**Kick-off memo: security patrol robot**

Police and site operators want a wheeled robot that patrols shopping streets, squares and event sites on its own. It sends pictures over 5G, and warns and speaks to people. Patrols on foot can't cover these places all day. We plan 100 a year.

**Seeing**
- It sees all round at once.
- A day zoom camera and a thermal camera look the same way, at any bearing, from 80° below to 80° above the horizon. They can keep turning one way.
- Their line of sight can stand 1.5 m above the ground, to look over parked cars.

**Size and mass**
- At most 1,100 mm long and 750 mm wide, for doorways.
- At most 1,500 mm high when stowed, for the van.
- At most 130 kg, for the van's tail lift.

**Driving**
- At least 1.4 m/s on paved ground.
- It climbs and parks on 15° ramps.
- It stops within 1 m from full speed on the level.
- Near people it creeps at 0.3 m/s. If its front touches someone then, it stops before anything rigid bears on them.
- Nothing that is driven downward closes a gap to under 25 mm (fingers, ISO 13854).

**Supply**
- 48 V, with a mean draw on patrol of 170 W, for 8 hours.
- It backs into our charging bays. Their probe reaches in 100 mm and has two sprung contacts 70 mm apart, 362 mm above the floor.

**Surroundings**
- Outdoors all year, in rain and sun, among curious people.

**Cost**
- €18,000 to build, bought units included.
- €10,000 for all tooling together.

Layout, materials, processes and suppliers are open. Please come back with a layout, the load cases behind it, and a plain statement of anything that falls short.

## Design

Places are in mm from the floor under the drive axle: x forward, y left, z up.

**1. What a 15° ramp and an eight-hour shift ask**
- The mass budget is 100 kg. Adding up the pieces gives about 115 kg, an estimate until one is weighed, so I size for 115 kg.
- Ramp: 115 × 9.81 × sin 15° = 292 N. On two 436 mm tyres that is 292 × 0.218 / 2 = 32 Nm a wheel.
- Energy: 170 W × 8 h = 1,360 Wh.

**2. Two driven wheels in front, two casters on a rocker behind**
- Four driven wheels would scrub in every turn and add two gearmotors of 5.1 kg each, against the cost aim.
- Casters bolted straight to the frame would leave one tyre in the air on uneven paving. They sit on a steel channel that rocks ±5° on a 12 mm pin.
- Each drive is a bought 400 W servo on a 30:1 right-angle gearbox, rated 34 Nm at the wheel against the 32 needed, with a peak of 70. An inline unit doesn't fit: there are 130 mm between mast and gearbox face, and the servo alone is 142 long.
- 420°/s on a 218 mm radius gives 1.6 m/s.
- The spring brake also holds 34 Nm. That parks up to 312 / (9.81 × sin 15°) = 123 kg, so my own mass limit is below the brief's. At 115 kg it leaves 20 N against a push downhill, and the front tyres have little grip left to take more. Extra brakes are needed that lock the casters, wheel and swivel, only at standstill; their torque is to be worked out.
- Two 6205 bearings carry a 25 mm C45 shaft. At the 70 Nm peak the hub's key presses with 5,600 N on 42 mm², or 133 MPa. That reverses at every stop, so the hub is C45 too, not aluminium.

**3. A single sliding column that starts at the floor**
- A fixed mast with its sight line at 1,500 puts the swinging camera hoods at 1,631, too high for the van. The head must rise.
- A two-stage telescope needs a second set of guides and something to drive it. If the mast reaches down to z 198, one 662 mm column gives 500 mm of stroke.
- Raised, the column is held over 139 mm between piston and guide bush. A sideways push of 160 N on the head tips the robot, so the column gets no more from the side. That bends the 110 × 3 column with 160 × 0.862 = 138 Nm, or 5 MPa. From ahead, with the casters trailing, tipping takes about 230 N: 8 MPa, where even annealed 6063 yields only near 50. Support wheels outside the tyres will let it take more; column and guides are to be worked out again for that.
- The head and column weigh about 16 kg, or 160 N; the drive is rated 400 N. On a Tr16x4 screw that takes about 0.7 Nm. The 60 W motor gives 1.27 Nm, before losses, at the 7.5 rev/s that 30 mm/s asks.
- There is no brake: the screw locks itself while its friction stays above 0.09. Greased threads can come close to that, so it is to be tested under shaking; if it creeps, the motor needs a brake.
- The camera ring stops 26 mm above the mast's top guide. A soft switching skirt fills the gap.

**4. A head that turns without end and locks itself**
- The two cameras sit in barrels on the ends of one tilt shaft. Each can swing ±90° past the housing. One box of that length in a yoke would have to clear the pan drive below it, which puts the tilt axis about 50 mm higher.
- Pan and tilt each have a drive of the same design: a stepper and a 60:1 worm pair. At speed, 0.11 Nm × 60 × 0.3 = 2 Nm. Barrels of 4.6 kg, 20 mm out of balance, ask 0.9 Nm.
- The 3.8° lead holds without power while friction stays above 0.07; if a shaken head drifts, the steppers must stay energised. A tolerance ring slips at 5 Nm when someone shoves the head, and spares the teeth.
- A slip ring carries power and data.
- Four wide-angle cameras with lamps between them sit in the ring below.

**5. Touching people gently**
- The lidar and ten ultrasonic sensors slow the robot first. The bumper is the last resort. Its edge spans 640, so that the front tyres have it ahead of them too; 544 would leave 48 mm bare on each side.
- From 0.3 m/s, 50 ms of reaction takes 15 mm, and braking at 312 / 115 = 2.7 m/s² takes 17. The bumper slides 32 and its rubber edge crushes 11.
- Two springs of 2.7 N/mm push with 54 N at first and 227 N at the stop.
- Each arm runs in two acetal guides 80 mm apart, with slots for bores, so that the bar can slant when one end is hit.

**6. Steel skeleton, aluminium skin**
- The frame is welded 30 × 30 × 2 steel tube: cheap to saw, and easy to repair.
- The covers come to about 2 m² of 2 mm sheet: 11 kg in aluminium 5052, 31 kg in steel. Steel would take 115 kg to 135, over the limit.
- Moulded shells would spend the tooling money on one part. Only three pieces need hard tools: the formed front lid, the cast tilt housing and the extruded barrels.
- The front lid is ASA, so that the satellite receiver sees through it. The rear lid is folded aluminium, because antennas, warning lights and 5G terminal stand on it.

**7. Battery, wiring and stop circuit**
- A 48 V, 30 Ah iron phosphate pack holds 1,440 Wh. It lies over the casters, where its 14 kg keeps them on the ground.
- Computer, recorder and network units sit on a tray in the deck's hatch, under the rear lid. Drives and relays hang on a panel that lifts out through the same hatch.
- A coiled cable runs up a fixed conduit inside the column, and stretches with the lift. CAN links the drives; Ethernet links the lidar and the camera ring's switch.
- The stop button cuts the motors of lift and head at once, ramps the wheels down in 1 s, then closes the brakes.

**How the pieces are made, at 100 a year**
- Covers, brackets and plates: laser-cut and folded at a radius of one thickness. Most screws in sheet go into clinch nuts.
- Frame tubes: sawn, drilled, MIG-welded, powder-coated; rivet nuts take the covers.
- Mast, column, conduit: sawn from 6063 tube. Mast and column are anodised where they slide.
- Hubs, rings, spindles, pistons: turned, with the seats that must run true cut in one chucking where possible.
- Lift base, worm brackets, head plates: milled.
- Tilt housing: sand-cast A356 with 4 mm walls, machined at its three mouths.
- Front lid: vacuum-formed, with walls leaning at least 3° to leave the tool.
- Camera carrier, switch box, lidar cap, bumper plugs: sintered PA12, with no tool.
- Bought: wheels, casters, gearmotors, bearings, screw set, battery, boxed electronics, cameras, lidar, lamps.

**Order of assembly**
1. Weld and coat the frame; fit gearmotors, hubs and rocker.
2. Build the lift on the bench, shim its shoes to the mast's bore, and lower it on to the floor plate.
3. Fit drive panel, battery and tray, then the wiring.
4. Fit belly, bumper arms, flanks, rear wall and wheels.
5. Lower the nose over the mast; add bumper bar, lidar and lids.
6. Screw on the camera ring, then the head, built on the bench.
7. Set torque, speed and slope limits; prove the stop circuit; aim the cameras.

For service, the rear lid opens the electronics. The lift's belt is changed through an opening in the floor plate, once bumper and belly are off. That is a workshop job: the bumper's arms pass through the belly, and the screws that hold them lie under the nose. Without power, a hexagon key winds the lift through a plugged hole in the belly.

**Check against the brief**
- Length 980 of 1,100: met. Width 640 over the drive tyres, or 702 with both casters swung outward: met, provided that the outer support wheels fold in to 750.
- Stowed height: met. It is 1,300 with the barrels level and about 1,350 at the worst tilt, of 1,500.
- Mass: open. The estimate is 115 kg, under the limit but over my own budget of 100. The larger pack makes it 118, which leaves 12 for support wheels and extra brakes; to be weighed.
- Sight line 1,719 raised; tilt ±90°; endless pan: met for where the cameras point. What they see steeply downward is partly missed, worst to the rear: there the robot's own deck hides the ground below about 65° with the mast up, and below about 50° with it down. Only a much shorter deck would show it: can you do without?
- All-round view: met. Four views of 108° overlap by 18° each. The rod antennas end at z 850, 99 mm below the ring's cameras with the mast down; rods up to 1,177 would each hide about 4°. The range of the shorter rods is to be tested.
- 5G, voice and warning lights: fitted.
- Patrolling on its own: open. Sensors and computer are in; the software has to be written and proved.
- Speed 1.6 m/s against 1.4: met.
- 15° ramp: still to be shown. At 115 kg the drives have 34 Nm against 32. Rolling drag takes most of the difference, and the peak of 70 covers starts. With the larger pack it is 118 × 9.81 × sin 15° × 0.218 / 2 = 33 Nm. Drag and the other additions then take the climb over the rated 34 and into the peak; how long the drives bear that is to be tested, and if too briefly, they need stronger servos. Parking there is missed until it has the extra brakes. The front tyres need a friction of about 0.55; to be tested wet.
- Stop within 1 m: met by calculation, with 50 ms of reaction: 0.55 m at rated torque and 0.88 m by the stop button. The second margin is thin; to be tested.
- Touch at 0.3 m/s: 32 of 43 mm on the level, met by calculation where the bar slides back as a whole, and to be tested. Down a 10° ramp it takes 15 + 45 = 60: missed. The bumper needs 17 more travel for that, or a slower creep there: would you allow one? Missed where only one end is hit: the guides leave 4 mm of play over 115, so that end slants back by 475 × 4 / 115 = 17 mm. With 11 of crush that is 28 of the 32. Then the far arm has to slide too, and may jam. Guides that allow more slant have to be worked out, and tested for jamming.
- Finger gap: met under the camera ring, with 26 mm between rigid parts. Met as drawn at the barrels too, whose ends swing down 25.5 mm beside the housing's sun cover and 28 beside the head's foot. Barrels 24 mm further in would leave 1.5 and 4. The tilt shaft's end float can take the 25.5 to 25.1, so tolerances have to be worked out there, and the cover narrowed to suit.
- 48 V: met. Eight hours: missed with an aged pack. A new one lasts 8.5 h at 170 W. That leaves little for cold and ageing; draw to be tested. Aged to 80%, the pack lasts 6.8 h: it needs 1,360 / 0.8 = 1,700 Wh, so at least 36 Ah and about 3 kg more. What cold takes comes on top, to be tested. A pack a fifth taller would meet the electronics tray, so its fit in the bay has to be settled too.
- Charging contacts: met. They lie 68 mm ahead of the rearmost point of the caster tyres, within the probe's 100, and 70 apart at z 362.
- Rain and sun: to be tested; the heat under the lids in summer has to be worked out first.
- Frost: missed. Iron phosphate cells mustn't be charged below 0 °C, so the pack needs a heater.
- Cost: not costed, so neither the €18,000 nor the €10,000 for tooling is shown; both need quotes. Folded sheet, bought casters, one worm drive used twice and three hard tools serve it.

**Trade-offs**
- No wheel stands ahead of the drive axle, so standing firm among curious people is missed. A push from behind of about 86 N on the raised head lifts the casters. It needs support wheels ahead of the axle, high enough to clear a ramp's foot, and others outside the tyres. The bumper doesn't cover those, so they go down only at standstill, and the mast stays up only on them; the reach of all has to be worked out.
- It climbs 15° but descends only 10° forward or 12° backward. It could strand itself, so this stays open: weight set lower down, and caster brakes that can also slow the wheels while they roll, have to be worked out. The mast rises only on slopes under 5°.
- It drives only with the mast down. If power failed while it crept with the mast up, the brakes could lift the casters by about 1 mm, so the lift's lower end switch has to block the drives until the mast is down.
- The bumper's edge covers the whole 640 width, but only the front. The gap behind its bar closes from 51 mm to 27 when it is pushed, and to 25 over the loudspeakers' screws. The chin there slopes, so each millimetre forward opens the gap by only 0.75: a bar 31 mm further back would close it to 27 − 31 × 0.75 = 4.
- The ring's network module has an unusual mix of ports, and may have to be made to order.

The model that follows still lacks the support wheels, the extra brakes, the larger battery with its heater, the bumper's extra travel (unless a slower creep is allowed) and bumper guides that take a push on one end. Don't release it before they are in it.

design.py (build123d, millimetres) builds the pieces and their assembly, and ends with product, the parts list, where each made piece names the folder of its shop programs. Part 1 of 6:

FILE: design.py
"""Wheeled police patrol robot: two driven wheels, two casters, a lifting mast and a twin-barrel pan-tilt head.

x points forward, y to the robot's left, z up; the origin lies on the floor under the drive axle.
"""

import functools
import math

from build123d import *


SIDES = (-1, 1)  # right, left

# Body
SHEET, PANEL = 2, 3  # covers and brackets; plates that carry boxes
EDGE_BREAK, RUN_OUT = 0.3, 0.5  # on the cut edges of outer sheets that are too large to tumble
DECK_Z, DECK_W, BAND_Z = 526, 313, 494  # widths are half widths
HOOD_X, NOSE_X, NOSE_W, NOSE_TOP, NOSE_LOW = 144, 300, 246, 394, 228
HOOD_NOTCH = [(228, DECK_W), (248, 271), (263, 256)]  # the hood narrows ahead of each tyre
CHEEK, HOOD_LIP = 40, 14
TUB_W, BAY_W, BAY_Z = 215, 265, 255
RECESS_X, BAY_X, SKIRT_X, REAR_X = -230, -278, -328, -505
TAIL_X, TAIL_W, TAIL_CORNER_X = -560, 255, -515
BELLY_Z, BELLY_X = 120, 205
HATCH_X, HATCH = -300, (336, 360)  # opening in the deck
HATCH_RIM, DRAIN_D, DRAINS = 6, 5, [(x, s * 292) for x in (-480, -60) for s in SIDES]
NOSE_SCREW_AT, NOSE_BRACKET = (245, 350), (66, 36, 40)
VENT_AT, VENT, VENT_PITCH = (-172, 420), (100, 7), 13
CHIN_SLOT, CHIN_PITCH, CHIN_SLOTS, SPEAKER_Y, SPEAKER_EARS = (60, 10), 20, 11, 55, 80
VENT_FILTER, VENT_FILTERS_X, CHIN_FILTER, CHIN_FILTER_FITTED = (26, 76, 6), (-214, -156, -130), (220, 96, 2), 1.4
HEADLAMP_Y, HEADLAMP_Z, HEADLAMP_D, HEADLAMP_THREAD = 179, 294, 58, 48
NOSE_SONAR, NOSE_SONAR_AT = (60, 52), (114, 297)
FLANK_SONAR, FLANK_SONAR_AT = (38, 64), (-340, 352)
SONAR_D, SONAR_PITCH, SONAR_DROP, SONAR_EDGE = 18, 26, 9, 5.5
METER_AT, METER = (-414, 441), (66, 44)
DOOR_X, DOOR_Z, DOOR, DOOR_GAP = -390, 429, (160, 78), 1
KNUCKLE, HINGE_OUT, LOCK_AT, LOCK_DEPTH, DOOR_SWING = 6, 0.6, (-436, 440), 14, 182
SWITCH_X, SWITCH_PITCH, SWITCH_DEPTH = -403, 40, 35  # isolator, charging socket and key switch
SWITCH_RIM, SWITCH_STEP, SWITCH_WELL, WELL_SLOPE = (-109, 87, 92), -104, (-49, 82, 62), 4  # front, rear and height from the door's middle
DOOR_SEAL, DOOR_SEAL_FITTED, CATCH_X, CATCH_DEPTH, CATCH_RAMP, CAM_L, CAM_PLAY = (6, 4), 3, 70, 8, (3.5, 1.6), 30, 0.2
PANEL_THREAD, LOCK_THREAD = 22, 16  # IEC 60947 22 mm panel hole
N_THREAD, N_PITCH, N_STEM, N_HOLE, N_NUT = 15.875, 1.058, 24, 16.5, (19, 3)  # N-type bulkhead, 5/8-24 UNEF
STOP_X, STOP_STEM, STOP_DEPTH, REAR_SONAR_AT = -532, 9, 46, (110, 445)
FAN_AT, FAN, FAN_H, FAN_HOLES = (-531, 70), 40, 28, 32
CHARGE_Z, CHARGE_BLOCK, CONTACT_PITCH, CHARGE_SCREWS = 362, (150, 44, 12), 70, 130

# Lids and what stands on them
LID_W, LID_TOP, LID_EDGE_Z, LID_FLAT_W, LID_WALL, LID_R = 310, 597, 580, 205, 3, 7
LID_DRAFT = 3  # the walls lean in to leave the forming tool
LID_SEAM_X, LID_SEAM, LID_SEAL, LID_RELIEF = -108, 2.2, 1.5, 2.5
LID_CORNER_X, LID_APEX, LID_LEAN, APEX_LEAN, APEX_R = 12, (122, 70), 22, 28, 110
LID_SCREW_Z, LID_SCREW_PITCH = 541, 34
ANTENNA_AT, ANTENNA_TOP, ANTENNA_D = (-291, 154), 850, 17  # the rods end below the ring's cameras
DOUBLER, SEAM_SEAL = (110, 76), 3
BULKHEAD_X, BULKHEAD_W, BULKHEAD_GAP, BULKHEAD_SEAL, BULKHEAD_LEAD = (-124, -101), (280, 298), 2.5, (8, 3.5), (150, 577)
BEACON_AT, BEACON, BEACON_SCREWS = (-460, 113), (122, 172), 110
BEACON_GASKET, BEACON_GASKET_FITTED, LENS_PITCH = 2, 1.6, 14
TERMINAL_X, TERMINAL_D, TERMINAL_H, TERMINAL_PCD = -245, 132, 255, 80
WHIP_X, WHIP_TOP, GLAND_AT = -375, 735, (-350, 45)

# Lidar
LIDAR_X, LIDAR_Z, LIDAR_D, LIDAR_BANDS, LIDAR_DOWELS = 222, 718, 108, (14, 52, 15), 88.9
LIDAR_CAP_H, LIDAR_SEAT_H, LIDAR_SPIGOT, STRUT_W, STRUT_ANGLE = 36, 11, 12, 14, 148
BOX_X, BOX_W, BOX_Z = 288, 62, 520
POST_D, POST_FOOT, POST_SCREWS, POST_LEAD = 90, 98, 82, 32
POST_WALL, POST_BORE = 3, 85

# Bumper
BUMPER_X, BUMPER_Z, BUMPER_L, BUMPER_BAR = 336, 173, 628, (30, 40, 2)  # pushed right in, the bar stays 25 from the screws on the chin
ARM_Y, ARM_D, ARM_ROD = 155, 32, 20
BUMPER_PLUG_PLAY = 0.8  # goes into any coated tube, and leaves room for the sealant
EDGE_LEAD, CHIN_HOLE, GUIDE_SLOT, FLAG = (122, -6), 16, (24, 20.25), (30, 48, 12)
BUMPER_TRAVEL = 32  # with the edge's 11 of crush, more than the 39 that a stop from 0.3 m/s takes down a 5 degree ramp
GUIDE_X, REAR_GUIDE_X, GUIDE, GUIDE_SCREWS, SWITCH_UP, ARM_TAIL_X = 150, 70, (35, 54, 52), 42, 25, 80
SPRING_D, SPRING_WIRE, SPRING_COILS, SPRING_FITTED, SPRING_FREE = 30, 2.5, 7, 67, 77
SPRING_SEAT = (34, 21, 3)  # ISO 7092 washer for M20

# Frame of square tube
TUBE, TUBE_WALL, TUBE_R = 30, 2, 3
RIVET_D, RIVET_HEAD, RIVET_L = 7, 9, 12  # countersunk rivet nut M5
RAIL_Y = TUB_W - SHEET - TUBE / 2
LOW_Z, BAY_RAIL_Z, TOP_Z = BELLY_Z + SHEET + TUBE / 2, 313, DECK_Z - SHEET - TUBE / 2
FRONT_POST_X, MID_POST_X, BAY_CROSS_X, REAR_POST_X = 125, -185, -350, REAR_X + SHEET + TUBE / 2
FLOOR_X = (MID_POST_X - TUBE / 2, GUIDE_X + GUIDE[0])
FLOOR_Z = LOW_Z + TUBE / 2 + PANEL
CROSS_L = 2 * RAIL_Y - TUBE
POST_HOLES_Z, REAR_HOLES_Z = (300, 470), (350, 470)
BELLY_SCREWS_X, DECK_SCREWS_X, DECK_SCREW_Y, STRAP_Y = (-150, 0, 160), (-440, -270, -85), 85, 168
PLATE, MOTOR_PLATE_X, MOTOR_PLATE_TOP, PLATE_HOLES = 8, -80, 282, [(-68, 270), (92, 175)]
PLATE_WINDOW, PLATE_WINDOW_AT = (30, 76), (81, 230)

# Wheels
AXLE_Z, TRACK, TYRE_W, TREAD_BLOCKS = 218, 550, 90, 40
RIM_SEAT, RIM_FLANGE, RIM_W, SPOKES = 254, 278, 64, 8  # 10 inch rim
WHEEL_PCD, WHEEL_PILOT = 100, 50
GEARBOX_Y = RAIL_Y + TUBE / 2 - PLATE
GEARBOX, GEARBOX_PILOT, GEARBOX_PCD, SERVO = 90, 60, 100, 60
SHAFT_D, SHAFT_ENDS, KEY, KEY_DEPTH, KEYS_AT = 25, (-60, 84), (8, 7, 22), (4, 3.3), (-38, 71)  # DIN 6885 keys
HUB_BEARINGS_AT, HOUSING_D, HOUSING_END, HOUSING_FLANGE = (4, 42), 120, 66, 10
HOUSING_FLOAT = 1  # the housing seats on the motor plate, and its shoulder doesn't pinch the bearings
HUB_D, HUB_NECK, HUB_FACE, HUB_T, HUB_HOLES = 124, 38, 81, 10, (25, 88)
CASTER_X, CASTER_Y, CASTER_R, CASTER_W, TRAIL, CASTER_TOP = -425, 185, 108, 64, 58, 251
CASTER_HOLES, CASTER_PLATE = (80, 105), (104, 130, 5)
ROCKER_Z, ROCKER_W, ROCKER_END, ROCKER_SWING, PIN_D, LUG_GAP = 272, 120, 252, 5, 12, 1.5
PIN_GRIP, PIN_HEAD = ROCKER_W + 2 * (LUG_GAP + PLATE) - 0.2, 18

# Battery and electronics
BAY_TRAY = 1.5
BATTERY_X, BATTERY, BATTERY_Z = -360, (220, 300, 152), BAY_RAIL_Z + TUBE / 2 + BAY_TRAY
STRAP_W, PAD, PAD_FITTED = 40, (30, 36, 4), 2.8
BATTERY_STOP, BATTERY_PLAY = (220, 25), 0.2
PLUG_AT, PLUG, PLUG_NOSE, PLUG_SCREWS, POLE_PITCH = (30, 80), (64, 24, 18), (36, 14, 12), 52, 11
PLUG_PIN, PIN_PITCH = (6, 10), 18  # its length in the plug, and in the pack
MOUNT_H, MOUNTS, MOUNT_TAB = 15, (296, 324), 5
TRAY, TRAY_Z = (324, 350), TOP_Z - TUBE / 2 + MOUNT_H + PANEL
PANEL_X, PANEL_W, PANEL_LOW, PANEL_TABS_X, PANEL_WING = -237, 175, 262, -258, (45, 340, 485)
EAR, FIN, SHELF, SOCKET = 12, 6, 18, (9, 12, 4)
POWER_BOARD, POWER_HOLES, POWER_AT, BOARD_T, SPACER_H = (130, 100, 1.2), (120, 90), (-385, 85), 1.6, 8
POWER_PLUGS = {"battery": (-45, 24), "socket": (-45, -6), "dock": (-45, -26), "drives": (45, 24), "24 V": (45, 0), "12 V": (45, -16), "meter": (45, -32)}
FUSE_X, FUSE_PEG = 22, 2.4  # blade fuse holders
POWER_FUSES = {name: (math.copysign(FUSE_X, x), 16 if name == "drives" else y) for name, (x, y) in POWER_PLUGS.items() if name != "battery"}
# Boxed units: size, cooling fins, carrier, places on it, and a socket for each lead
UNITS = {
    "Computer": ((160, 124, 55), 12, "tray", [(-388, -62, -90)], "12 V, network, RS-485, audio, receiver"),
    "Video recorder": ((120, 84, 36), 0, "tray", [(-232, -126, 0)], "12 V, network"),
    "Ethernet switch": ((120, 54, 28), 0, "tray", [(-232, -53, 0)], "computer, terminal, controller, router, recorder, 12 V, lidar, mast"),
    "Motion controller": ((120, 58, 26), 0, "tray", [(-232, 7, 0)], "sonar 1, fan 1, beacon 1, network, 12 V, CAN, lamp 1, nose 1, sonar 2, sonar 3, fan 2, beacon 2, 24 V, safety, lamp 2, nose 2"),
    "Router": ((110, 46, 26), 0, "tray", [(-232, 63, 0)], "whip, antenna 1, antenna 2, network, 12 V"),
    "Fuse block": ((110, 44, 24), 0, "tray", [(-232, 112, 0)], "computer, terminal, recorder, switch, controller, router, amplifier, mast, axes, in"),
    "Dock diode": ((70, 30, 20), 0, "tray", [(-232, 153, 0)], "contact 1, contact 2, out"),
    "Servo drive": ((130, 70, 36), 6, "panel", [(-136, 400, -90), (136, 400, 90)], "encoder, motor, brake, 48 V, CAN out, CAN in, safety"),
    "Converter 24 V": ((70, 70, 32), 6, "panel", [(-62, 320, 90)], "in, brakes, controller, axes, safety"),
    "Contactor": ((56, 46, 48), 0, "panel", [(0, 320, 90)], "drive 1, drive 2, in, coil"),
    "Converter 12 V": ((70, 70, 32), 6, "panel", [(62, 320, 90)], "in, out"),
    "Lift driver": ((66, 50, 24), 0, "panel", [(-72, 432, 90)], "24 V, motor, CAN, end 1, end 2, safety"),
    "Axis relay": ((66, 30, 40), 0, "panel", [(-26, 432, 90)], "24 V, lift, coil, head, 12 V"),
    "Safety relay": ((90, 45, 46), 0, "panel", [(19, 426, 90)], "24 V, contactor, brakes, bumper 1, axes, lift, drive 1, controller, edge, slope, bumper 2, drive 2, ring, key, stop"),
    "Brake relay": ((34, 44, 28), 0, "panel", [(-123, 292, 90)], "brake 2, 24 V, drive 2, brake 1, coil, drive 1"),
    "Slope sensor": ((34, 30, 20), 0, "panel", [(123, 292, 90)], "out"),
    "Mast coupler": ((70, 45, 24), 0, "panel", [(72, 432, 90)], "ring, motors, RS-485, mast, 12 V, network"),
    "Amplifier": ((96, 46, 28), 4, "floor", [(-141, 0, 90)], "speaker 1, audio, 12 V, speaker 2"),
    "Satellite receiver": ((70, 70, 22), 0, "deck", [(-40, 150, 0)], "data"),
}

# Mast and lift
MAST_X, MAST_D, MAST_WALL, MAST_TOP, STROKE = -18, 150, 3, 877, 500
RING_EDGE, RING_EDGE_LEAD = (166, 25, 12), (65, 157.5)  # soft skirt under the camera ring: no rigid gap closes below 25 (ISO 13854)
COLLAR_D, COLLAR_WALL, COLLAR_TOP, COLLAR_SEAL = 160, 4, 657, 6
FLANGE_D, FLANGE_T, FLANGE_PCD = 200, 6, 180
FOOT_H, BASE_T, MAST_SEAT = 26, 20, 3
BASE_Z = FLOOR_Z + FOOT_H
LIFT_Z = BASE_Z + BASE_T - MAST_SEAT
LIFT_FEET = [(x, s * y) for x, y in ((-68, 68), (112, 46)) for s in SIDES]
COLUMN_D, COLUMN_WALL, COLUMN_BORE, COLUMN_CAP, CAP_PCD = 110, 3, 105, 8, 70
PISTON_D, PISTON_H, PISTON_SPIGOT, PISTON_RECESS, PISTON_BORES, MAGNET = 140, 40, 20, 32, (100, 94), (8, 3)
SHOE, SHOE_BACK, SHOE_PLAY, SHOE_SCREWS, SHOE_SEAT, SHOE_LEAD_IN, SHIM = (36, 30), 56, 0.1, 23, 8, 0.8, 0.4
GUIDE_H, GUIDE_LIP, BUSH_D, BUSH_H = 41, 5, 120, 32
BUSH_PLAY, BUSH_SLIT, BUSH_GROOVE, WIPER_GROOVE, ROD_PLAY, COLLAR_SET_Z = 0.1, 8, (117.6, 6), (COLUMN_D + 6, -1, 3), 0.1, 550
IN_MAST = MAST_D - 2 * MAST_WALL - 1.4  # goes into any bore that the drawn tube comes with
ROD_D, ROD_PCD, STOP_RING_T, SENSOR_ANGLE, LEAD_ANGLE = 10, 130, 5, 120, 85
ROD_ANGLE = 60  # rods and shoes run midway between the collar's set screws, which press the mast's wall in
ROD_ENDS, ROD_NECK, RELIEF = (14, 18), 6.4, 3  # M8
STOP_Z = LIFT_Z + PISTON_H + STROKE
CONDUIT_D, CONDUIT_WALL, CONDUIT_X, CONDUIT_TOP = 20, 2, -37, 770
SCREW_D, SCREW_LEAD, SCREW_TOP, NUT_PCD, THRUST_PCD = 16, 4, 765, 38, 62  # Tr16x4
HAND_DRIVE = (5, 6)  # hexagon socket in the lead screw's foot
THRUST_NUT, THRUST_NUT_FACE, THRUST_NUT_SLOT = (12, 22, 4), 17, (3, 2)  # lock nut KM1 to DIN 981
THRUST_THREAD, THRUST_RUN_OUT = THRUST_NUT[2] + 1, 1.5  # M12x1, below the thrust bearing and inside it
BELT_SPAN, PULLEY_TEETH, PULLEY_D, BELT_W, PULLEY_Z = 110, 24, 37, 9, 157  # HTD 5M
LIFT_MOTOR_D, LIFT_MOTOR_PILOT, LIFT_MOTOR_PCD, LIFT_MOTOR_SINK, THRUST_BORE = 52, 32, 42, 10, 26

# Camera ring
RING_D, RING_BORE, RING_Z, RING_FLOOR, RING_TOP, RING_PCD = 168, 150, 908, 6, 990, 159
PORT_Z, PORT_D, PORTS, PORT_FACE, PORT_DEPTH, MIC_Z, MIC_D = 949, 36, 8, 82, 6, 923, 6
CAMERA_GLASS, LAMP_GLASS, GLASS_T = 32, 16, 2
CARRIER_R, MODULE, MODULE_HOLES, RING_HUB_HOLES = 46, 32, 13, [(s * 43.5, 12) for s in SIDES]
CARRIER_WALL, CARRIER_SCREWS = 5, [(0, s * 35) for s in SIDES]
HEAD_PLATE, HEAD_PLATE_T, HEAD_FLARE, PAN_PLATE_T, HEAD_BOLTS = 168, 48, 34, 12, 136
HEAD_PLATE_BORE, HEAD_PLATE_SEAT, SPINDLE_PILOT = 146, 25, 30

# Head
PAN_Z = RING_TOP + HEAD_PLATE_T + PAN_PLATE_T
DRUM_D, DRUM_BORE, DRUM_H, DRUM_PCD = 156, 140, 45, 148
SKIRT_D, SKIRT_Z, NECK_D, NECK_Z, NECK_BLEND, HEAD_WALL = 168, 1093, 157, 1104, 5, 4
TILT_Z, TILT_D, TILT_W = 1219, 160, 85
COVER_T, COVER_W, COVER_LEG, COVER_GAP = 1, 86.5, 3, 0.1
MOUTH_D, SKIRT_PCD, CAP_BOSS_PCD = 150, 157, 137
DECK_STEP, CAP_T, CAP_PAD, BEARING_SINK, CAP_GROOVE = 3, 6, 10, 3, (151.7, 2)
CAP_SEAT, CAP_LEAD_IN = 154, (0.7, 30)  # a side and degrees: the mouth is wider than the O-ring
V_RING, V_RING_STRETCH, V_RING_FITTED, DRUM_NECK, DRUM_FALL = (120, 133), 2.5, 8, (114, 6.5), 1  # V-ring VL-120
WEEP, WEEP_AT = (5, 2), (-60, 20)  # a groove under the drum's rear
SKIRT_BORE, HUB_FLANGE, HUB_BOSS, SEAL_ROOF = 164.4, 5, 68, (104, 142)
SPINDLE_BORE, SPINDLE_PCD, SPINDLE_SHOULDER, SPINDLE_TOP, SLIP_PCD, PAN_BOSS_PCD = 13, 40, 12, 85, 19, 57
SPINDLE_FLANGE, SPINDLE_COLLAR = 48, 31  # the retainer's screws pass the flange
HUB_FOOT_Z = PAN_Z + SPINDLE_SHOULDER - 0.4  # the retainer seats on the hub, and doesn't pinch the bearings
TILT_BORE, TILT_PCD, TILT_PILOT, TILT_BARREL, TILT_SLOT, TILT_FLOAT = 10, 18, 2, 28.5, (40, 8), 0.4
TILT_DOWEL, TILT_DOWEL_IN = (TILT_PCD / 2, 0), 7  # clocks each barrel
GEAR_MODULE, GEAR_TEETH, GEAR_W, GEAR_HUB, WORM_D, WORM_L, WORM_UP, BACKLASH = 0.8, 60, 8, 36, 12, 14, 20, 0.08
CIRCLIP_AT, CIRCLIP_GROOVE = NECK_Z + DECK_STEP - PAN_Z + WORM_UP + GEAR_W / 2, (23.9, 1.3)  # DIN 471 for 25
LEAD = math.degrees(math.asin(GEAR_MODULE / WORM_D))
GEAR_D = GEAR_MODULE * GEAR_TEETH / math.cos(math.radians(LEAD))
WORM_PITCH = math.pi * GEAR_D / GEAR_TEETH
CENTRES, WORM_TIP, WORM_ROOT = (GEAR_D + WORM_D) / 2, WORM_D + 2 * GEAR_MODULE, WORM_D - 2.5 * GEAR_MODULE
WORM_NECK, WORM_HUB_AT, WORM_BORE, WORM_BORE_L = 9.6, 11.5, 5.02, 14
WORM_CHAMFER = (WORM_TIP - WORM_NECK) / 2  # to below the root, so that the thread runs out blunt at both ends
STEPPER, STEPPER_L, STEPPER_HOLES, STEPPER_PILOT, STEPPER_AT, BRACKET_T = 35, 34, 26, 22, 22, 4  # NEMA 14
BRACKET_EDGE, BRACKET_POST, BRACKET_SLOT, POST_LIP, LIP_BORE = GEAR_HUB / 2 + 1, WORM_UP + 15, 10, 2, 13
RETAINER, RETAINER_HOLES = (19, 30), [(0, s * 11.5) for s in SIDES]
WORM_BEARING_AT, WORM_END, WORM_SET_AT, GEAR_FOOT, CLUTCH = -26, -33, 15, 10, (26.5, 10)  # tolerance ring
ENCODER_SET_AT, ENCODER_FLAT, ENCODER_GAP, BRACKET_DOWELS = 4, (5, 1), 0.5, [(0, 44), (-16, 44)]
TILT_STOP, STOP_PIN, STOP_PIN_AT, STOP_POST, STOP_POST_R, STOP_POST_SINK = 92, 6, 30, 8, 32, 10
BRACKET_HOLES, ENCODER_HOLES, HEAD_BOARD_HOLES = [(s * 10, 42) for s in SIDES], [(s * 11, -28) for s in SIDES], [(x * 36, y * 24) for x in SIDES for y in SIDES]
DRIVER_HOLES, DRIVER_TOP = [(-44, s * 6) for s in SIDES], 36
HEAD_BOARD, HEAD_BOARD_CORNER, HEAD_BOARD_BORE = 100, 15, 34
HEAD_PLUGS = {"slip ring": (0, -42), "pan motor": (-24, -40), "tilt motor": (-22, 42), "pan encoder": (24, -40), "tilt encoder": (42, -10), "thermal": (-8, 42), "zoom": (8, 42), "wiper": (25, 42)}
BARREL_Y, BARREL_W, BARREL_R, BARREL_X, BARREL_SIDE, BARREL_WALL = 158, 92, 55, (-108, 78), 5, 3  # 25.5 from the tilt cover, for fingers
BARREL_PORTS = [(y * 36.5, z * 24) for y in SIDES for z in SIDES]
GASKET_T, GASKET_FITTED, BARREL_PLUG = 1, 0.8, 25
BARREL_ENDS = (BARREL_X[0] + GASKET_FITTED, BARREL_X[1] - GASKET_FITTED)
BEZEL_T, BACK_T, WINDOW_R, WINDOW_W, WINDOW_T, APERTURE, GERMANIUM_D = 14, 6, 48.5, 84, 3, 50, 55
STUD_L, STUD_IN = 202, 5
HOOD_T, HOOD_R, HOOD_ENDS, HOOD_LOW, HOOD_CUT_X, HOOD_SCREWS_X = 1.5, 58, (-117, 99), -29, 60, (18, -66)
SLED_Z, SLED_W, SLED_HOLES_X, SLED_SCREWS = -26, 50, (-30, 20), [(y * 18, z * 16) for y in SIDES for z in SIDES]
SLED_EAR, SLED_KNEE_X, SLED_TOE, SLED_WINDOW, SLED_WINDOW_X = (17, 22), -60, 12, (24, 12), -80
BUFFER, BUFFER_FITTED = (9, 3.2, 3), 2.4  # 0.3 either way aims a camera by 1 degree
CAMERA_FRONT, ZOOM, THERMAL = 30, (-68, 44), (-38, 42)  # back and lens of each camera
WIPER_AT, WIPER_L, WIPER_PARK, WIPER_SWING, WIPER_HOLES = (14, -35), 64, 148, 70, 15
WIPER_HUB, WIPER_TAB, WIPER_BLADE, WIPER_LEAF, WIPER_PRELOAD = (2, 8), 9, (50, 3, 3.5), (6, 0.4), 4  # the leaf presses with 1 N
WIPER_PLATE, WIPER_EARS, WIPER_PLATE_ANGLE = (37, 10), 29, 20

# Standard parts
PITCH = {2: 0.4, 3: 0.5, 4: 0.7, 5: 0.8, 6: 1, 8: 1.25, 10: 1.5}
CLEAR = {2: 2.4, 3: 3.4, 4: 4.5, 5: 5.5, 6: 6.6, 8: 9, 10: 11}
CAP_HEAD = {2: (3.8, 1.5), 3: (5.5, 2.5), 4: (7, 3), 5: (8.5, 4), 6: (10, 5), 8: (13, 6), 10: (16, 8)}  # head, key
SMALL_KEY = {2: 1.3, 3: 2, 4: 2.5, 5: 3, 6: 4, 8: 5}
CLINCH = {3: (4.2, 6.3, 1.5), 4: (5.4, 7.9, 2), 5: (6.4, 8.7, 2), 6: (8.7, 11, 4)}  # shank, body, height
NUT = {3: (5.5, 2.4), 5: (8, 4.7), 8: (13, 6.8), 10: (16, 8.4), 12: (18, 10.8), 16: (24, 14.8)}  # across flats, height
WASHER = {8: (16, 8.4, 1.6)}  # outside, bore, thickness
BEARINGS = {"6205": (25, 52, 15), "6005": (25, 47, 12), "6805": (25, 37, 7), "6201": (12, 32, 10), "625": (5, 16, 5)}
TIGHT = 0.02  # interference of bearing seats, bushes and dowels
SLIP_FIT = 0.03  # play of a seat that slides together

UP, DOWN, AHEAD, BEHIND, LEFT, RIGHT = (0, 0, 1), (0, 0, -1), (1, 0, 0), (-1, 0, 0), (0, 1, 0), (0, -1, 0)
ON_FACE = (Align.CENTER, Align.CENTER, Align.MIN)
FLIP = Rot(180, 0, 0)


# Places. The z axis of a place points out of the face that it lies on.


def facing(at, way, x=None):
    return Plane(origin=at, x_dir=x, z_dir=way).location


def wall(at, way):
    """A place on an upright or leaning face, with its y axis uphill."""
    return facing(at, way, Vector(UP).cross(Vector(way)))


def spots(place, points, z=0):
    return [place * Pos(x, y, z) for x, y in points]


def moved(places, z):
    return [place * Pos(0, 0, z) for place in places]


def behind(places, depth):
    """The same places on the far face of a wall."""
    return [place * Pos(0, 0, -depth) * FLIP for place in places]


def polar(r, angle):
    return r * math.cos(math.radians(angle)), r * math.sin(math.radians(angle))


def circle_of(pcd, count, start=0):
    return [polar(pcd / 2, start + 360 * k / count) for k in range(count)]


def corners(length, width):
    return [(x * length / 2, y * width / 2) for x in SIDES for y in SIDES]


def pair(pitch):
    return [(s * pitch / 2, 0) for s in SIDES]


def radial(r, z, count, start=0):
    return [wall((*polar(r, a), z), (*polar(1, a), 0)) for a in (start + 360 * k / count for k in range(count))]


def bearing_seat(size):
    _, outside, width = BEARINGS[size]
    return outside - (TIGHT if outside > 20 else TIGHT / 2), width


def hood_z(x):
    return DECK_Z - (x - HOOD_X) * (DECK_Z - NOSE_TOP) / (NOSE_X - HOOD_X)


def crown_z(y):
    return LID_TOP - max(0, abs(y) - LID_FLAT_W) * (LID_TOP - LID_EDGE_Z) / (LID_W - LID_FLAT_W)


def meet(*planes):
    """The corner where three planes meet."""
    ways = [plane.z_dir for plane in planes]
    return sum((ways[k - 2].cross(ways[k - 1]) * ways[k].dot(plane.origin) for k, plane in enumerate(planes)), Vector()) / ways[0].dot(ways[1].cross(ways[2]))


def flank(s, x, z, y=BAY_W):
    return wall((x, s * y, z), (0, s, 0))


def rear(y, z):
    return wall((REAR_X - SHEET, y, z), BEHIND)


def sonar_screws(size):
    return corners(size[0] - 2 * SONAR_EDGE, size[1] - 2 * SONAR_EDGE)


HERE = Location()
MAST = Pos(MAST_X, 0, 0)
AXLES = [facing((0, s * GEARBOX_Y, AXLE_Z), (0, s, 0), AHEAD) for s in SIDES]
CASTERS = [Pos(CASTER_X, s * CASTER_Y, 0) for s in SIDES]
CHIN_TOP = Vector(NOSE_X - SHEET, 0, NOSE_LOW - SHEET)
CHIN_WAY = (CHIN_TOP - Vector(BELLY_X, 0, BELLY_Z)).normalized()
CHIN = wall(CHIN_TOP - CHIN_WAY * 55, (CHIN_WAY.Z, 0, -CHIN_WAY.X))
SPEAKERS = [CHIN * Pos(s * SPEAKER_Y, 0) * Rot(0, 0, 90) for s in SIDES]
CHIN_LEAD = CHIN * Pos(EDGE_LEAD[0], (BUMPER_Z + EDGE_LEAD[1] - CHIN.position.Z) / CHIN_WAY.Z - 1.5)
HEADLAMPS = [wall((NOSE_X, s * HEADLAMP_Y, HEADLAMP_Z), AHEAD) for s in SIDES]
NOSE_SONARS = [wall((NOSE_X, s * NOSE_SONAR_AT[0], NOSE_SONAR_AT[1]), AHEAD) for s in SIDES]
FLANK_SONARS = [*(flank(s, *FLANK_SONAR_AT) for s in SIDES), rear(*REAR_SONAR_AT)]
NOSE_EYES, FLANK_EYES = [(s * SONAR_PITCH / 2, -SONAR_DROP) for s in SIDES], [(0, s * SONAR_PITCH / 2) for s in SIDES]
FLANK_SCREWS = {s: [flank(s, x, z, TUB_W) for x, z in [*((FRONT_POST_X, z) for z in POST_HOLES_Z), *PLATE_HOLES]] for s in SIDES}
REAR_SCREWS = {s: [rear(s * RAIL_Y, z) for z in REAR_HOLES_Z] for s in SIDES}
BELLY_SCREWS = [facing((x, s * RAIL_Y, BELLY_Z), DOWN) for s in SIDES for x in BELLY_SCREWS_X]
DECK_SCREWS = [Pos(x, s * y, DECK_Z) for s in SIDES for x, y in [*((x, RAIL_Y) for x in DECK_SCREWS_X), (FRONT_POST_X, DECK_SCREW_Y)]]
FLANGE_SCREWS = spots(MAST, circle_of(FLANGE_PCD, 6, 30), DECK_Z)
HINGE = flank(1, DOOR_X + DOOR[0] / 2 - KNUCKLE / 2, DOOR_Z)
DOOR_AT = flank(1, DOOR_X, DOOR_Z)  # its x runs to the rear
SWITCH_HOLES = [Pos(DOOR_X - SWITCH_X + k * SWITCH_PITCH, 0, -SHEET - SWITCH_DEPTH) for k in (-1, 0, 1)]
SWITCHES = [DOOR_AT * place for place in SWITCH_HOLES]
BATTERY_SOCKET = wall((-BATTERY[0] / 2, *PLUG_AT), BEHIND)  # on the pack
HAND_HOLE = facing((MAST_X, 0, BELLY_Z), DOWN)
NOSE_SCREWS = [flank(s, *NOSE_SCREW_AT, TUB_W) for s in SIDES]
FANS, STOP = [Pos(FAN_AT[0], s * FAN_AT[1], DECK_Z) for s in SIDES], Pos(STOP_X, 0, LID_TOP)
FAN_SCREWS = [p for fan in FANS for p in spots(fan, corners(FAN_HOLES, FAN_HOLES))]
BATTERY_SCREWS = [Pos(x, s * y, BATTERY_Z) for x, y in ((BAY_CROSS_X, STRAP_Y), (REAR_POST_X, DECK_SCREW_Y)) for s in SIDES]
LID_BRACKETS = [*(wall((LID_SEAM_X, s * LID_W, DECK_Z + LID_SEAL), (0, s, 0)) for s in SIDES), wall((TAIL_X, 0, DECK_Z + LID_SEAL), BEHIND)]
LID_SCREWS = [p * Rot(-LID_DRAFT, 0, 0) * Pos(x, LID_SCREW_Z - DECK_Z - LID_SEAL) for p in LID_BRACKETS for x, _ in pair(LID_SCREW_PITCH)]
LID_HEADS = [p * Pos(0, 0, SHEET - LID_WALL) if p.position.X < LID_SEAM_X else p for p in LID_SCREWS]  # the rear lid is thinner
BULKHEAD_HOLE = wall((BULKHEAD_X[0], *BULKHEAD_LEAD), BEHIND)
ANTENNAS = [Pos(ANTENNA_AT[0], s * ANTENNA_AT[1], LID_TOP) for s in SIDES]
BEACONS = [Pos(BEACON_AT[0], s * BEACON_AT[1], LID_TOP) for s in SIDES]
BEACON_HOLES = [(0, s * BEACON_SCREWS / 2) for s in SIDES]
TERMINAL, WHIP, GLANDS = Pos(TERMINAL_X, 0, LID_TOP), Pos(WHIP_X, 0, LID_TOP), [Pos(GLAND_AT[0], s * GLAND_AT[1], LID_TOP) for s in SIDES]
GUIDES = [Pos(x, s * ARM_Y, FLOOR_Z) for s in SIDES for x in (GUIDE_X, REAR_GUIDE_X)]
GUIDE_HOLES = [(GUIDE[0] / 2, s * GUIDE_SCREWS / 2) for s in SIDES]
DRIVE_PANEL = wall((PANEL_X, 0, 0), AHEAD)
PANEL_SCREWS = [Pos(PANEL_TABS_X, s * MOUNTS[1] / 2, TOP_Z - TUBE / 2 + PANEL) for s in SIDES]
CARRIERS = {"tray": Pos(0, 0, TRAY_Z), "panel": DRIVE_PANEL, "floor": Pos(0, 0, FLOOR_Z), "deck": Pos(0, 0, DECK_Z)}
POWER_SCREWS = [*corners(*POWER_HOLES), (0, 0)]  # the middle one bears the push on the fuses
MOUNT_SPOTS = [(HATCH_X + x, y) for x, y in corners(*MOUNTS)]
MAGNETS = [Pos(*polar(ROD_PCD / 2, SENSOR_ANGLE)) * place for place in (FLIP, Pos(0, 0, PISTON_H))]  # on the piston
SHOES = radial(SHOE_BACK, PISTON_H / 2, 3, ROD_ANGLE)  # on the piston
RODS = circle_of(ROD_PCD, 3, ROD_ANGLE)
PAN = MAST * Pos(0, 0, NECK_Z + DECK_STEP)
TILT = MAST * Pos(0, 0, TILT_Z)
CAPS = [TILT * wall((0, s * (TILT_W - CAP_T - CAP_PAD), 0), (0, -s, 0)) for s in SIDES]
DRIVES = [PAN, CAPS[1]]  # the faces that carry the two worm drives
STOP_POSTS = [polar(STOP_POST_R, s * (TILT_STOP + math.degrees(math.asin((STOP_PIN + STOP_POST) / 2 / STOP_POST_R))) - 90) for s in SIDES]
ENCODER_SET = radial(GEAR_HUB / 2, ENCODER_SET_AT, 1, -90)
WIPER_MOUNT = Pos(*WIPER_AT, -BEZEL_T) * Rot(0, 0, WIPER_PLATE_ANGLE)  # behind the bezel
BUSH_SCREWS = radial(IN_MAST / 2, GUIDE_LIP - GUIDE_H + BUSH_H / 2, 3, 60)  # on the top guide
WORM = facing((0, CENTRES, WORM_UP), AHEAD, RIGHT)
MOTOR_FACE = WORM * Pos(0, 0, STEPPER_AT) * FLIP
RETAINER_AT = WORM * Pos(0, 0, WORM_BEARING_AT + BEARINGS["625"][2])
BARRELS = [TILT * wall((0, s * BARREL_Y, 0), AHEAD) for s in SIDES]  # z along the line of sight


def unit_places(name):
    _, _, carrier, places, _ = UNITS[name]
    return [CARRIERS[carrier] * Pos(x, y) * Rot(0, 0, angle) for x, y, angle in places]


def unit_sockets(name):
    """The mouth of each socket: in one or two rows on the unit's face, or on a shelf beside its fins."""
    (length, width, height), fins, _, _, names = UNITS[name]
    names = names.split(", ")
    lanes = [(width - SHELF) / 2] if fins else [0] if len(names) * (SOCKET[0] + 3) < length else [-width / 4, width / 4]
    count = math.ceil(len(names) / len(lanes))
    return {socket: Pos((k % count + 0.5) * length / count - length / 2, lanes[k // count], (height / 2 if fins else height) + SOCKET[2]) for k, socket in enumerate(names)}


def unit_screws(carrier):
    return [p for name, (size, _, on, *_) in UNITS.items() if on == carrier for place in unit_places(name) for p in spots(place, pair(size[0] + EAR))]


# Features


def turned(*profile, mode=Mode.ADD):
    """Revolves a profile of (diameter, z) about z; a third number chamfers that corner."""
    points, outline = [Vector(p[0] / 2, p[1]) for p in profile], []
    for k, (point, corner) in enumerate(zip(points, profile)):
        beside = (points[k - 1], points[(k + 1) % len(points)])
        outline += [point + (other - point).normalized() * corner[2] for other in beside] if len(corner) > 2 else [point]
    with BuildSketch(Plane.XZ) as section:
        Polygon(*outline, align=None)
    revolve(section.sketch, Axis.Z, mode=mode)


def ring(outside, bore, z0, z1):
    turned((bore, z0), (outside, z0), (outside, z1), (bore, z1))


def block(x, y, z, mode=Mode.ADD):
    """A box between two values on each axis; one value stands for a width about the middle."""
    (x0, x1), (y0, y1), (z0, z1) = (sorted(v) if isinstance(v, tuple) else (-v / 2, v / 2) for v in (x, y, z))
    with Locations((x0, y0, z0)):
        return Box(x1 - x0, y1 - y0, z1 - z0, align=Align.MIN, mode=mode)


def slab(outline, z0, z1, r=0, place=HERE, mode=Mode.ADD):
    """Extrudes a polygon, or a rectangle of (length, width), with corners of radius r."""
    with BuildSketch(Plane(place).offset(z0)) as shape:
        Polygon(*outline, align=None) if len(outline) > 2 else Rectangle(*outline)
        if r:
            fillet(shape.vertices(), r)
    extrude(shape.sketch, z1 - z0, dir=Plane(place).z_dir, mode=mode)


def slots(places, length, width, depth=SHEET):
    with BuildSketch(*moved(places, 0.5)) as shape:
        SlotOverall(length, width)
    extrude(shape.sketch, -depth - 0.5, mode=Mode.SUBTRACT)


def sunk(places, *profile):
    with BuildPart() as cutter:
        turned(*profile)
    with Locations(*places):
        add(cutter.part, mode=Mode.SUBTRACT)


def holes(places, d, depth=SHEET):
    sunk(places, (0, 0.5), (d, 0.5), (d, -depth), (0, -depth))


def blind(places, d, depth):
    """Holes that end in the drill's point."""
    sunk(places, (0, 0.5), (d, 0.5), (d, -depth), (0, -depth - 0.3 * d))


def tapped(places, d, depth):
    """Blind threads, with the tap drill three pitches deeper."""
    core = math.ceil(round((d - PITCH[d]) * 10, 6)) / 10
    floor = -depth - 3 * PITCH[d]
    sunk(places, (0, 0.5), (d, 0.5), (d, -depth), (core, -depth), (core, floor), (0, floor - 0.3 * core))


def countersunk(places, d, depth):
    head = 2.24 * d
    sunk(places, (0, 0.5), (head, 0.5), (head, 0), (CLEAR[d], (CLEAR[d] - head) / 2), (CLEAR[d], -depth), (0, -depth))


def counterbored(places, d, seat, depth):
    head = CAP_HEAD[d][0] + 1
    sunk(places, (0, 0.5), (head, 0.5), (head, -seat), (CLEAR[d], -seat), (CLEAR[d], -depth), (0, -depth))


def keyed(length, width):
    """The outline of a plug or socket, with one corner cut."""
    x, y = length / 2, width / 2
    return [(-x, -y), (x, -y), (x, y - 2), (x - 2, y), (-x, y)]


def hexagon(across, z0, z1, mode=Mode.ADD):
    slab(circle_of(across / math.cos(math.pi / 6), 6), z0, z1, mode=mode)


def folded(*faces, t=SHEET, r=None):
    """Sheet bent at a radius of r, or of one thickness. Each face lists its sharp corners on the outer skin:
    the first runs anticlockwise from outside, and each later one shares an edge with an earlier one."""
    faces, r = [[Vector(p) for p in face] for face in faces], r or t
    edges = lambda face: list(zip(face, face[1:] + face[:1]))
    normal = lambda face: sum((a.cross(b) for a, b in edges(face)), Vector()).normalized()

    def shared(i):
        for j in range(i):
            for k, (a, b) in enumerate(edges(faces[j])):
                for m, (c, d) in enumerate(edges(faces[i])):
                    in_line = all((p - a).cross((b - a).normalized()).length < 1e-4 for p in (c, d))
                    if in_line and (a + b - c - d).length < (b - a).length + (d - c).length - 1:
                        return j, k, m, (b - a).dot(d - c) > 0

    setbacks, bends = [[0] * len(face) for face in faces], []
    for i in range(1, len(faces)):
        if shared(i)[3]:
            faces[i].reverse()
        j, k, m, _ = shared(i)
        a, b = edges(faces[j])[k]
        along, parent, child = (b - a).normalized(), normal(faces[j]), normal(faces[i])
        angle, outward = parent.get_angle(child), along.cross(child).dot(parent) < 0
        setbacks[j][k] = setbacks[i][m] = (r + t if outward else r) * math.tan(math.radians(angle / 2))
        bends.append((j, k, i, m, along, parent, angle, outward))
    flats = []
    for face, back in zip(faces, setbacks):
        inward = [normal(face).cross(b - a).normalized() for a, b in edges(face)]
        flats.append([])
        for k, point in enumerate(face):
            c = inward[k - 1].dot(inward[k])
            flats[-1].append(point + (inward[k - 1] * (back[k - 1] - back[k] * c) + inward[k] * (back[k] - back[k - 1] * c)) / (1 - c * c))
    solids = [Solid.extrude(Face(Wire.make_polygon(flat)), normal(flat) * -t) for flat in flats]
    for j, k, i, m, along, parent, angle, outward in bends:
        (a, b), (c, d) = edges(flats[j])[k], edges(flats[i])[m]
        start, end = a + along * max(0, (d - a).dot(along)), b + along * min(0, (c - b).dot(along))
        section = Face(Wire.make_polygon([start, end, end - parent * t, start - parent * t]))
        solids.append(Solid.revolve(section, angle, Axis(a - parent * (r + t if outward else -r), along if outward else -along)))
    add(solids[0].fuse(*solids[1:], tol=1e-5).clean())


def strip(points, width, t=SHEET, r=None):
    """A strip of that width across y, bent along (x, z) points of its outer skin; the metal lies to the right of its run."""
    folded(*([(xa, -width / 2, za), (xb, -width / 2, zb), (xb, width / 2, zb), (xa, width / 2, za)] for (xa, za), (xb, zb) in zip(points, points[1:])), t=t, r=r)


def deburred(blank, *bores):
    """Sheet with its outline, its openings and the holes of those diameters chamfered on both faces.
    Where an edge meets a bend askew, its chamfer runs out just short of it."""
    flats = lambda: [face for face in sheet.faces().filter_by(GeomType.PLANE) if face.area > SHEET * face.outer_wire().length]
    is_open = lambda wire: len(wire.edges()) > 2 or any(abs(wire.length - math.pi * d) < 0.01 for d in bores)
    section = Face(Wire.make_polygon(circle_of(2 * EDGE_BREAK, 4)))
    with BuildPart() as sheet:
        add(blank)
        openings = [edge for flat in flats() for wire in filter(is_open, flat.inner_wires()) for edge in wire.edges()]
        if openings:
            chamfer(openings, EDGE_BREAK)
        outline = [(flat, edge) for flat in flats() for edge in flat.outer_wire().edges().filter_by(GeomType.LINE)]
        straight = {edge for _, edge in outline}
        bends = sheet.faces().filter_by(GeomType.CYLINDER).filter_by(lambda face: not straight.isdisjoint(face.edges()))
        arcs, folds = [(bend, arc) for bend in bends for arc in bend.edges().filter_by(GeomType.CIRCLE)], set(bends.edges())
        bevels = [Solid.sweep(Plane(arc @ 0, bend.normal_at(arc @ 0), arc % 0) * section, Wire([arc])) for bend, arc in arcs]
        arc_ends = [(arc @ k, arc % k) for _, arc in arcs for k in (0, 1)]
        askew = lambda at, along: any((gap := (at - point).length) < 1 and gap + way.cross(along).length > 1e-4 for point, way in arc_ends)
        for flat, edge in outline:
            if edge not in folds and edge.length > 2 * SHEET:
                start, end = (edge @ k + (edge % k) * (1 - 2 * k) * RUN_OUT * askew(edge @ k, edge % k) for k in (0, 1))
                bevels.append(Solid.extrude(Plane(start, flat.normal_at(), end - start) * section, end - start))
        add(bevels, mode=Mode.SUBTRACT)
    return sheet.part


def square_tube(x0, x1, size=(TUBE, TUBE), thick=TUBE_WALL):
    along = wall((0, 0, 0), AHEAD)
    slab(size, x0, x1, TUBE_R, along)
    slab((size[0] - 2 * thick, size[1] - 2 * thick), x0, x1, TUBE_R - thick, along, Mode.SUBTRACT)


# Frame: each tube lies along x, with the holes for its rivet nuts in the upper wall


def frame_tube(x0, x1, screws=()):
    with BuildPart() as tube:
        square_tube(x0, x1)
        if screws:
            sunk([Pos(x, 0, TUBE / 2) for x in screws], (0, 0), (RIVET_HEAD, 0), (RIVET_D, (RIVET_D - RIVET_HEAD) / 2), (RIVET_D, -TUBE_WALL), (0, -TUBE_WALL))
    return tube.part


def make_lower_rail():
    return frame_tube(*FLOOR_X, BELLY_SCREWS_X)


def make_top_rail():
    return frame_tube(REAR_POST_X - TUBE / 2, FRONT_POST_X + TUBE / 2, DECK_SCREWS_X)


def make_bay_rail():
    return frame_tube(REAR_POST_X - TUBE / 2, MID_POST_X - TUBE / 2)


def make_cross_rail():
    return frame_tube(-CROSS_L / 2, CROSS_L / 2)


def make_drilled_cross_rail():
    return frame_tube(-CROSS_L / 2, CROSS_L / 2, [s * y for s in SIDES for y in (DECK_SCREW_Y, STRAP_Y)])

def make_post():
    return frame_tube(LOW_Z + TUBE / 2, TOP_Z - TUBE / 2, POST_HOLES_Z)


def make_rear_post():
    return frame_tube(BAY_RAIL_Z + TUBE / 2, TOP_Z - TUBE / 2, REAR_HOLES_Z)


def make_floor():
    """A spine under the lift, with wings under the bumper guides."""
    half = [(FLOOR_X[0], 70), (-120, 70), (-100, 92), (REAR_GUIDE_X - 25, 92), (REAR_GUIDE_X - 5, CROSS_L / 2), (FLOOR_X[1], CROSS_L / 2)]
    with BuildPart() as floor:
        slab([(x, s * y) for s in SIDES for x, y in half[::-s]], FLOOR_Z - PANEL, FLOOR_Z, 3)
        hatch = [(-65, 50), (55, 50), (75, 30), (108, 30)]  # the lift's belt is changed through it
        slab([(x, s * y) for s in SIDES for x, y in hatch[::-s]], FLOOR_Z - PANEL, FLOOR_Z, 12, mode=Mode.SUBTRACT)
        holes(spots(MAST, LIFT_FEET, FLOOR_Z), CLEAR[6], PANEL)
        holes([p for guide in GUIDES for p in spots(guide, GUIDE_HOLES)], CLINCH[5][0], PANEL)
        holes(unit_screws("floor"), CLINCH[4][0], PANEL)
    return floor.part


def make_motor_plate():
    low, front = LOW_Z + TUBE / 2 - AXLE_Z, FRONT_POST_X - TUBE / 2
    with BuildPart() as plate:
        slab([(MOTOR_PLATE_X, low), (front, low), (front, MOTOR_PLATE_TOP - AXLE_Z), (MOTOR_PLATE_X, MOTOR_PLATE_TOP - AXLE_Z)], -PLATE, 0)
        holes([HERE], GEARBOX_PILOT + 0.3, PLATE)
        slab(PLATE_WINDOW, -PLATE, 0, 10, Pos(PLATE_WINDOW_AT[0], PLATE_WINDOW_AT[1] - AXLE_Z), Mode.SUBTRACT)
        holes(spots(HERE, circle_of(GEARBOX_PCD, 4, 45)), CLEAR[8], PLATE)
        holes([Pos(x, z - AXLE_Z) for x, z in PLATE_HOLES], 5, PLATE)
    return plate.part


def make_battery_tray():
    back, front, outer = REAR_POST_X - TUBE / 2 + 2, BATTERY_X + BATTERY[0] / 2 + BAY_TRAY + BATTERY_PLAY, BAY_W - 5
    half = [(back, outer), (BAY_X - 2, outer), (front, outer + BAY_X - 2 - front)]
    z = BATTERY_Z - BAY_TRAY
    with BuildPart() as tray:
        folded([(x, s * y, z) for s in (1, -1) for x, y in half[::s]], [(front, s * BATTERY[1] / 2, z + h) for s, h in ((1, 0), (-1, 0), (-1, 20), (1, 20))], t=BAY_TRAY)
        for s in SIDES:
            slab((TUBE + 6, TUBE + 6), z, BATTERY_Z, 2, Pos(REAR_POST_X, s * RAIL_Y), Mode.SUBTRACT)
        holes(BATTERY_SCREWS, CLEAR[6], BAY_TRAY)
    return tray.part


def make_rocker_lug():
    top = BAY_RAIL_Z - TUBE / 2 - ROCKER_Z
    with BuildPart() as lug:
        with BuildSketch():
            Polygon((-16, 0), (16, 0), (16, top - 8), (30, top), (-30, top), (-16, top - 8), align=None)
            Circle(16)
            Circle((PIN_D + 0.2) / 2, mode=Mode.SUBTRACT)
        extrude(amount=PLATE)
    return lug.part


def frame_tab():
    slab([(-14, -14), (14, -14), (14, RAIL_Y - MOUNTS[1] / 2), (-14, RAIL_Y - MOUNTS[1] / 2)], -MOUNT_TAB, 0, 3)


def make_mount_tab():
    with BuildPart() as tab:
        frame_tab()
        holes([HERE], 5, MOUNT_TAB)
    return tab.part


def make_panel_fork():
    """Steadies the foot of the drive panel, which slides down through it."""
    with BuildPart() as fork:
        frame_tab()
        block(PANEL + 0.6, (-15, PANEL_W - PANEL + 0.5 - MOUNTS[1] / 2), (-MOUNT_TAB, 0), Mode.SUBTRACT)
    return fork.part


# Running gear


def make_hub_housing():
    """Slides over the bearings, whose outer rings stand still: an H7 seat with retaining compound."""
    seat, width = BEARINGS["6205"][1] + SLIP_FIT, BEARINGS["6205"][2]
    start, shoulder, face = HUB_BEARINGS_AT[0], HUB_BEARINGS_AT[1] + width + HOUSING_FLOAT, PLATE + HOUSING_FLANGE
    with BuildPart() as housing:
        turned((seat, start, 0.6), (GEARBOX_PILOT, start, 0.6), (GEARBOX_PILOT, PLATE), (HOUSING_D, PLATE, 0.6), (HOUSING_D, face, 1), (70, face, 2), (70, HOUSING_END, 1.5), (47, HOUSING_END), (47, shoulder), (seat, shoulder))
        holes(spots(HERE, circle_of(GEARBOX_PCD, 4, 45), face), CLEAR[8], HOUSING_FLANGE)
    return housing.part


def make_hub_shaft():
    collar = (HUB_BEARINGS_AT[0] + BEARINGS["6205"][2], HUB_BEARINGS_AT[1])
    slip = SHAFT_D - 0.04  # slides into the gearbox
    with BuildPart() as shaft:
        turned((0, SHAFT_ENDS[0]), (slip, SHAFT_ENDS[0], 1), (slip, 2), (SHAFT_D, 3), (SHAFT_D, collar[0]), (31, collar[0], 0.5), (31, collar[1], 0.5), (SHAFT_D, collar[1]), (SHAFT_D, SHAFT_ENDS[1], 1), (0, SHAFT_ENDS[1]))
        slots([facing((SHAFT_D / 2, 0, z), AHEAD, UP) for z in KEYS_AT], KEY[2], KEY[0], KEY_DEPTH[0])
        tapped([Pos(0, 0, SHAFT_ENDS[0]) * FLIP, Pos(0, 0, SHAFT_ENDS[1])], 8, 18)
    return shaft.part


def make_wheel_hub():
    start, end, bore = HUB_BEARINGS_AT[1] + BEARINGS["6205"][2], SHAFT_ENDS[1] + 1, SHAFT_D + 0.02
    with BuildPart() as hub:
        turned((bore, start), (HUB_NECK, start, 2.2), (HUB_NECK, HUB_FACE - HUB_T), (HUB_D, HUB_FACE - HUB_T, 1), (HUB_D, HUB_FACE, 1), (WHEEL_PILOT, HUB_FACE), (WHEEL_PILOT, end, 1), (bore, end, 0.5))
        block((0, SHAFT_D / 2 + KEY_DEPTH[1]), KEY[0], (start, end), Mode.SUBTRACT)
        holes(spots(HERE, circle_of(WHEEL_PCD, 4, 45), HUB_FACE), 10, HUB_T)
        holes(spots(HERE, circle_of(HUB_HOLES[1], 4), HUB_FACE), HUB_HOLES[0], HUB_T)
    return hub.part


def make_hub_washer():
    with BuildPart() as washer:
        ring(32, CLEAR[8], 0, PANEL)
    return washer.part


def rocker_blank():
    """A channel that rocks about x; the tips of its flanges meet the bay rails."""
    low, half = CASTER_TOP - ROCKER_Z, ROCKER_W / 2
    swing = math.radians(ROCKER_SWING)
    corner = TUBE / 2 - TUBE_R
    tip = (BAY_RAIL_Z - corner - ROCKER_Z) * math.cos(swing) - (RAIL_Y + corner) * math.sin(swing) - TUBE_R - 0.05
    edge = [(s * y, z) for s in (1, -1) for y, z in [(ROCKER_END, low), (ROCKER_END, tip), (110, tip), (30, 19)][::s]]
    with BuildPart() as rocker:
        folded([(x * half, y * ROCKER_END, low) for x, y in ((-1, -1), (-1, 1), (1, 1), (1, -1))], *([(s * half, y, z) for y, z in edge] for s in SIDES), t=PANEL)
        holes([p for s in SIDES for p in spots(Pos(0, s * CASTER_Y, low + PANEL), corners(*CASTER_HOLES))], CLEAR[8], PANEL)
        holes([wall((s * half, 0, 0), (s, 0, 0)) for s in SIDES], PIN_D + 2 - TIGHT, PANEL)
    return rocker.part


def make_rocker():
    return deburred(rocker_blank())


def make_rocker_pin():
    with BuildPart() as pin:
        hexagon(PIN_HEAD, -6, 0)
        turned((0, 0), (PIN_D - 0.05, 0), (PIN_D - 0.05, PIN_GRIP, 0.5), (8, PIN_GRIP), (8, PIN_GRIP + RELIEF), (10, PIN_GRIP + RELIEF), (10, PIN_GRIP + 17, 1), (0, PIN_GRIP + 17))
    return pin.part
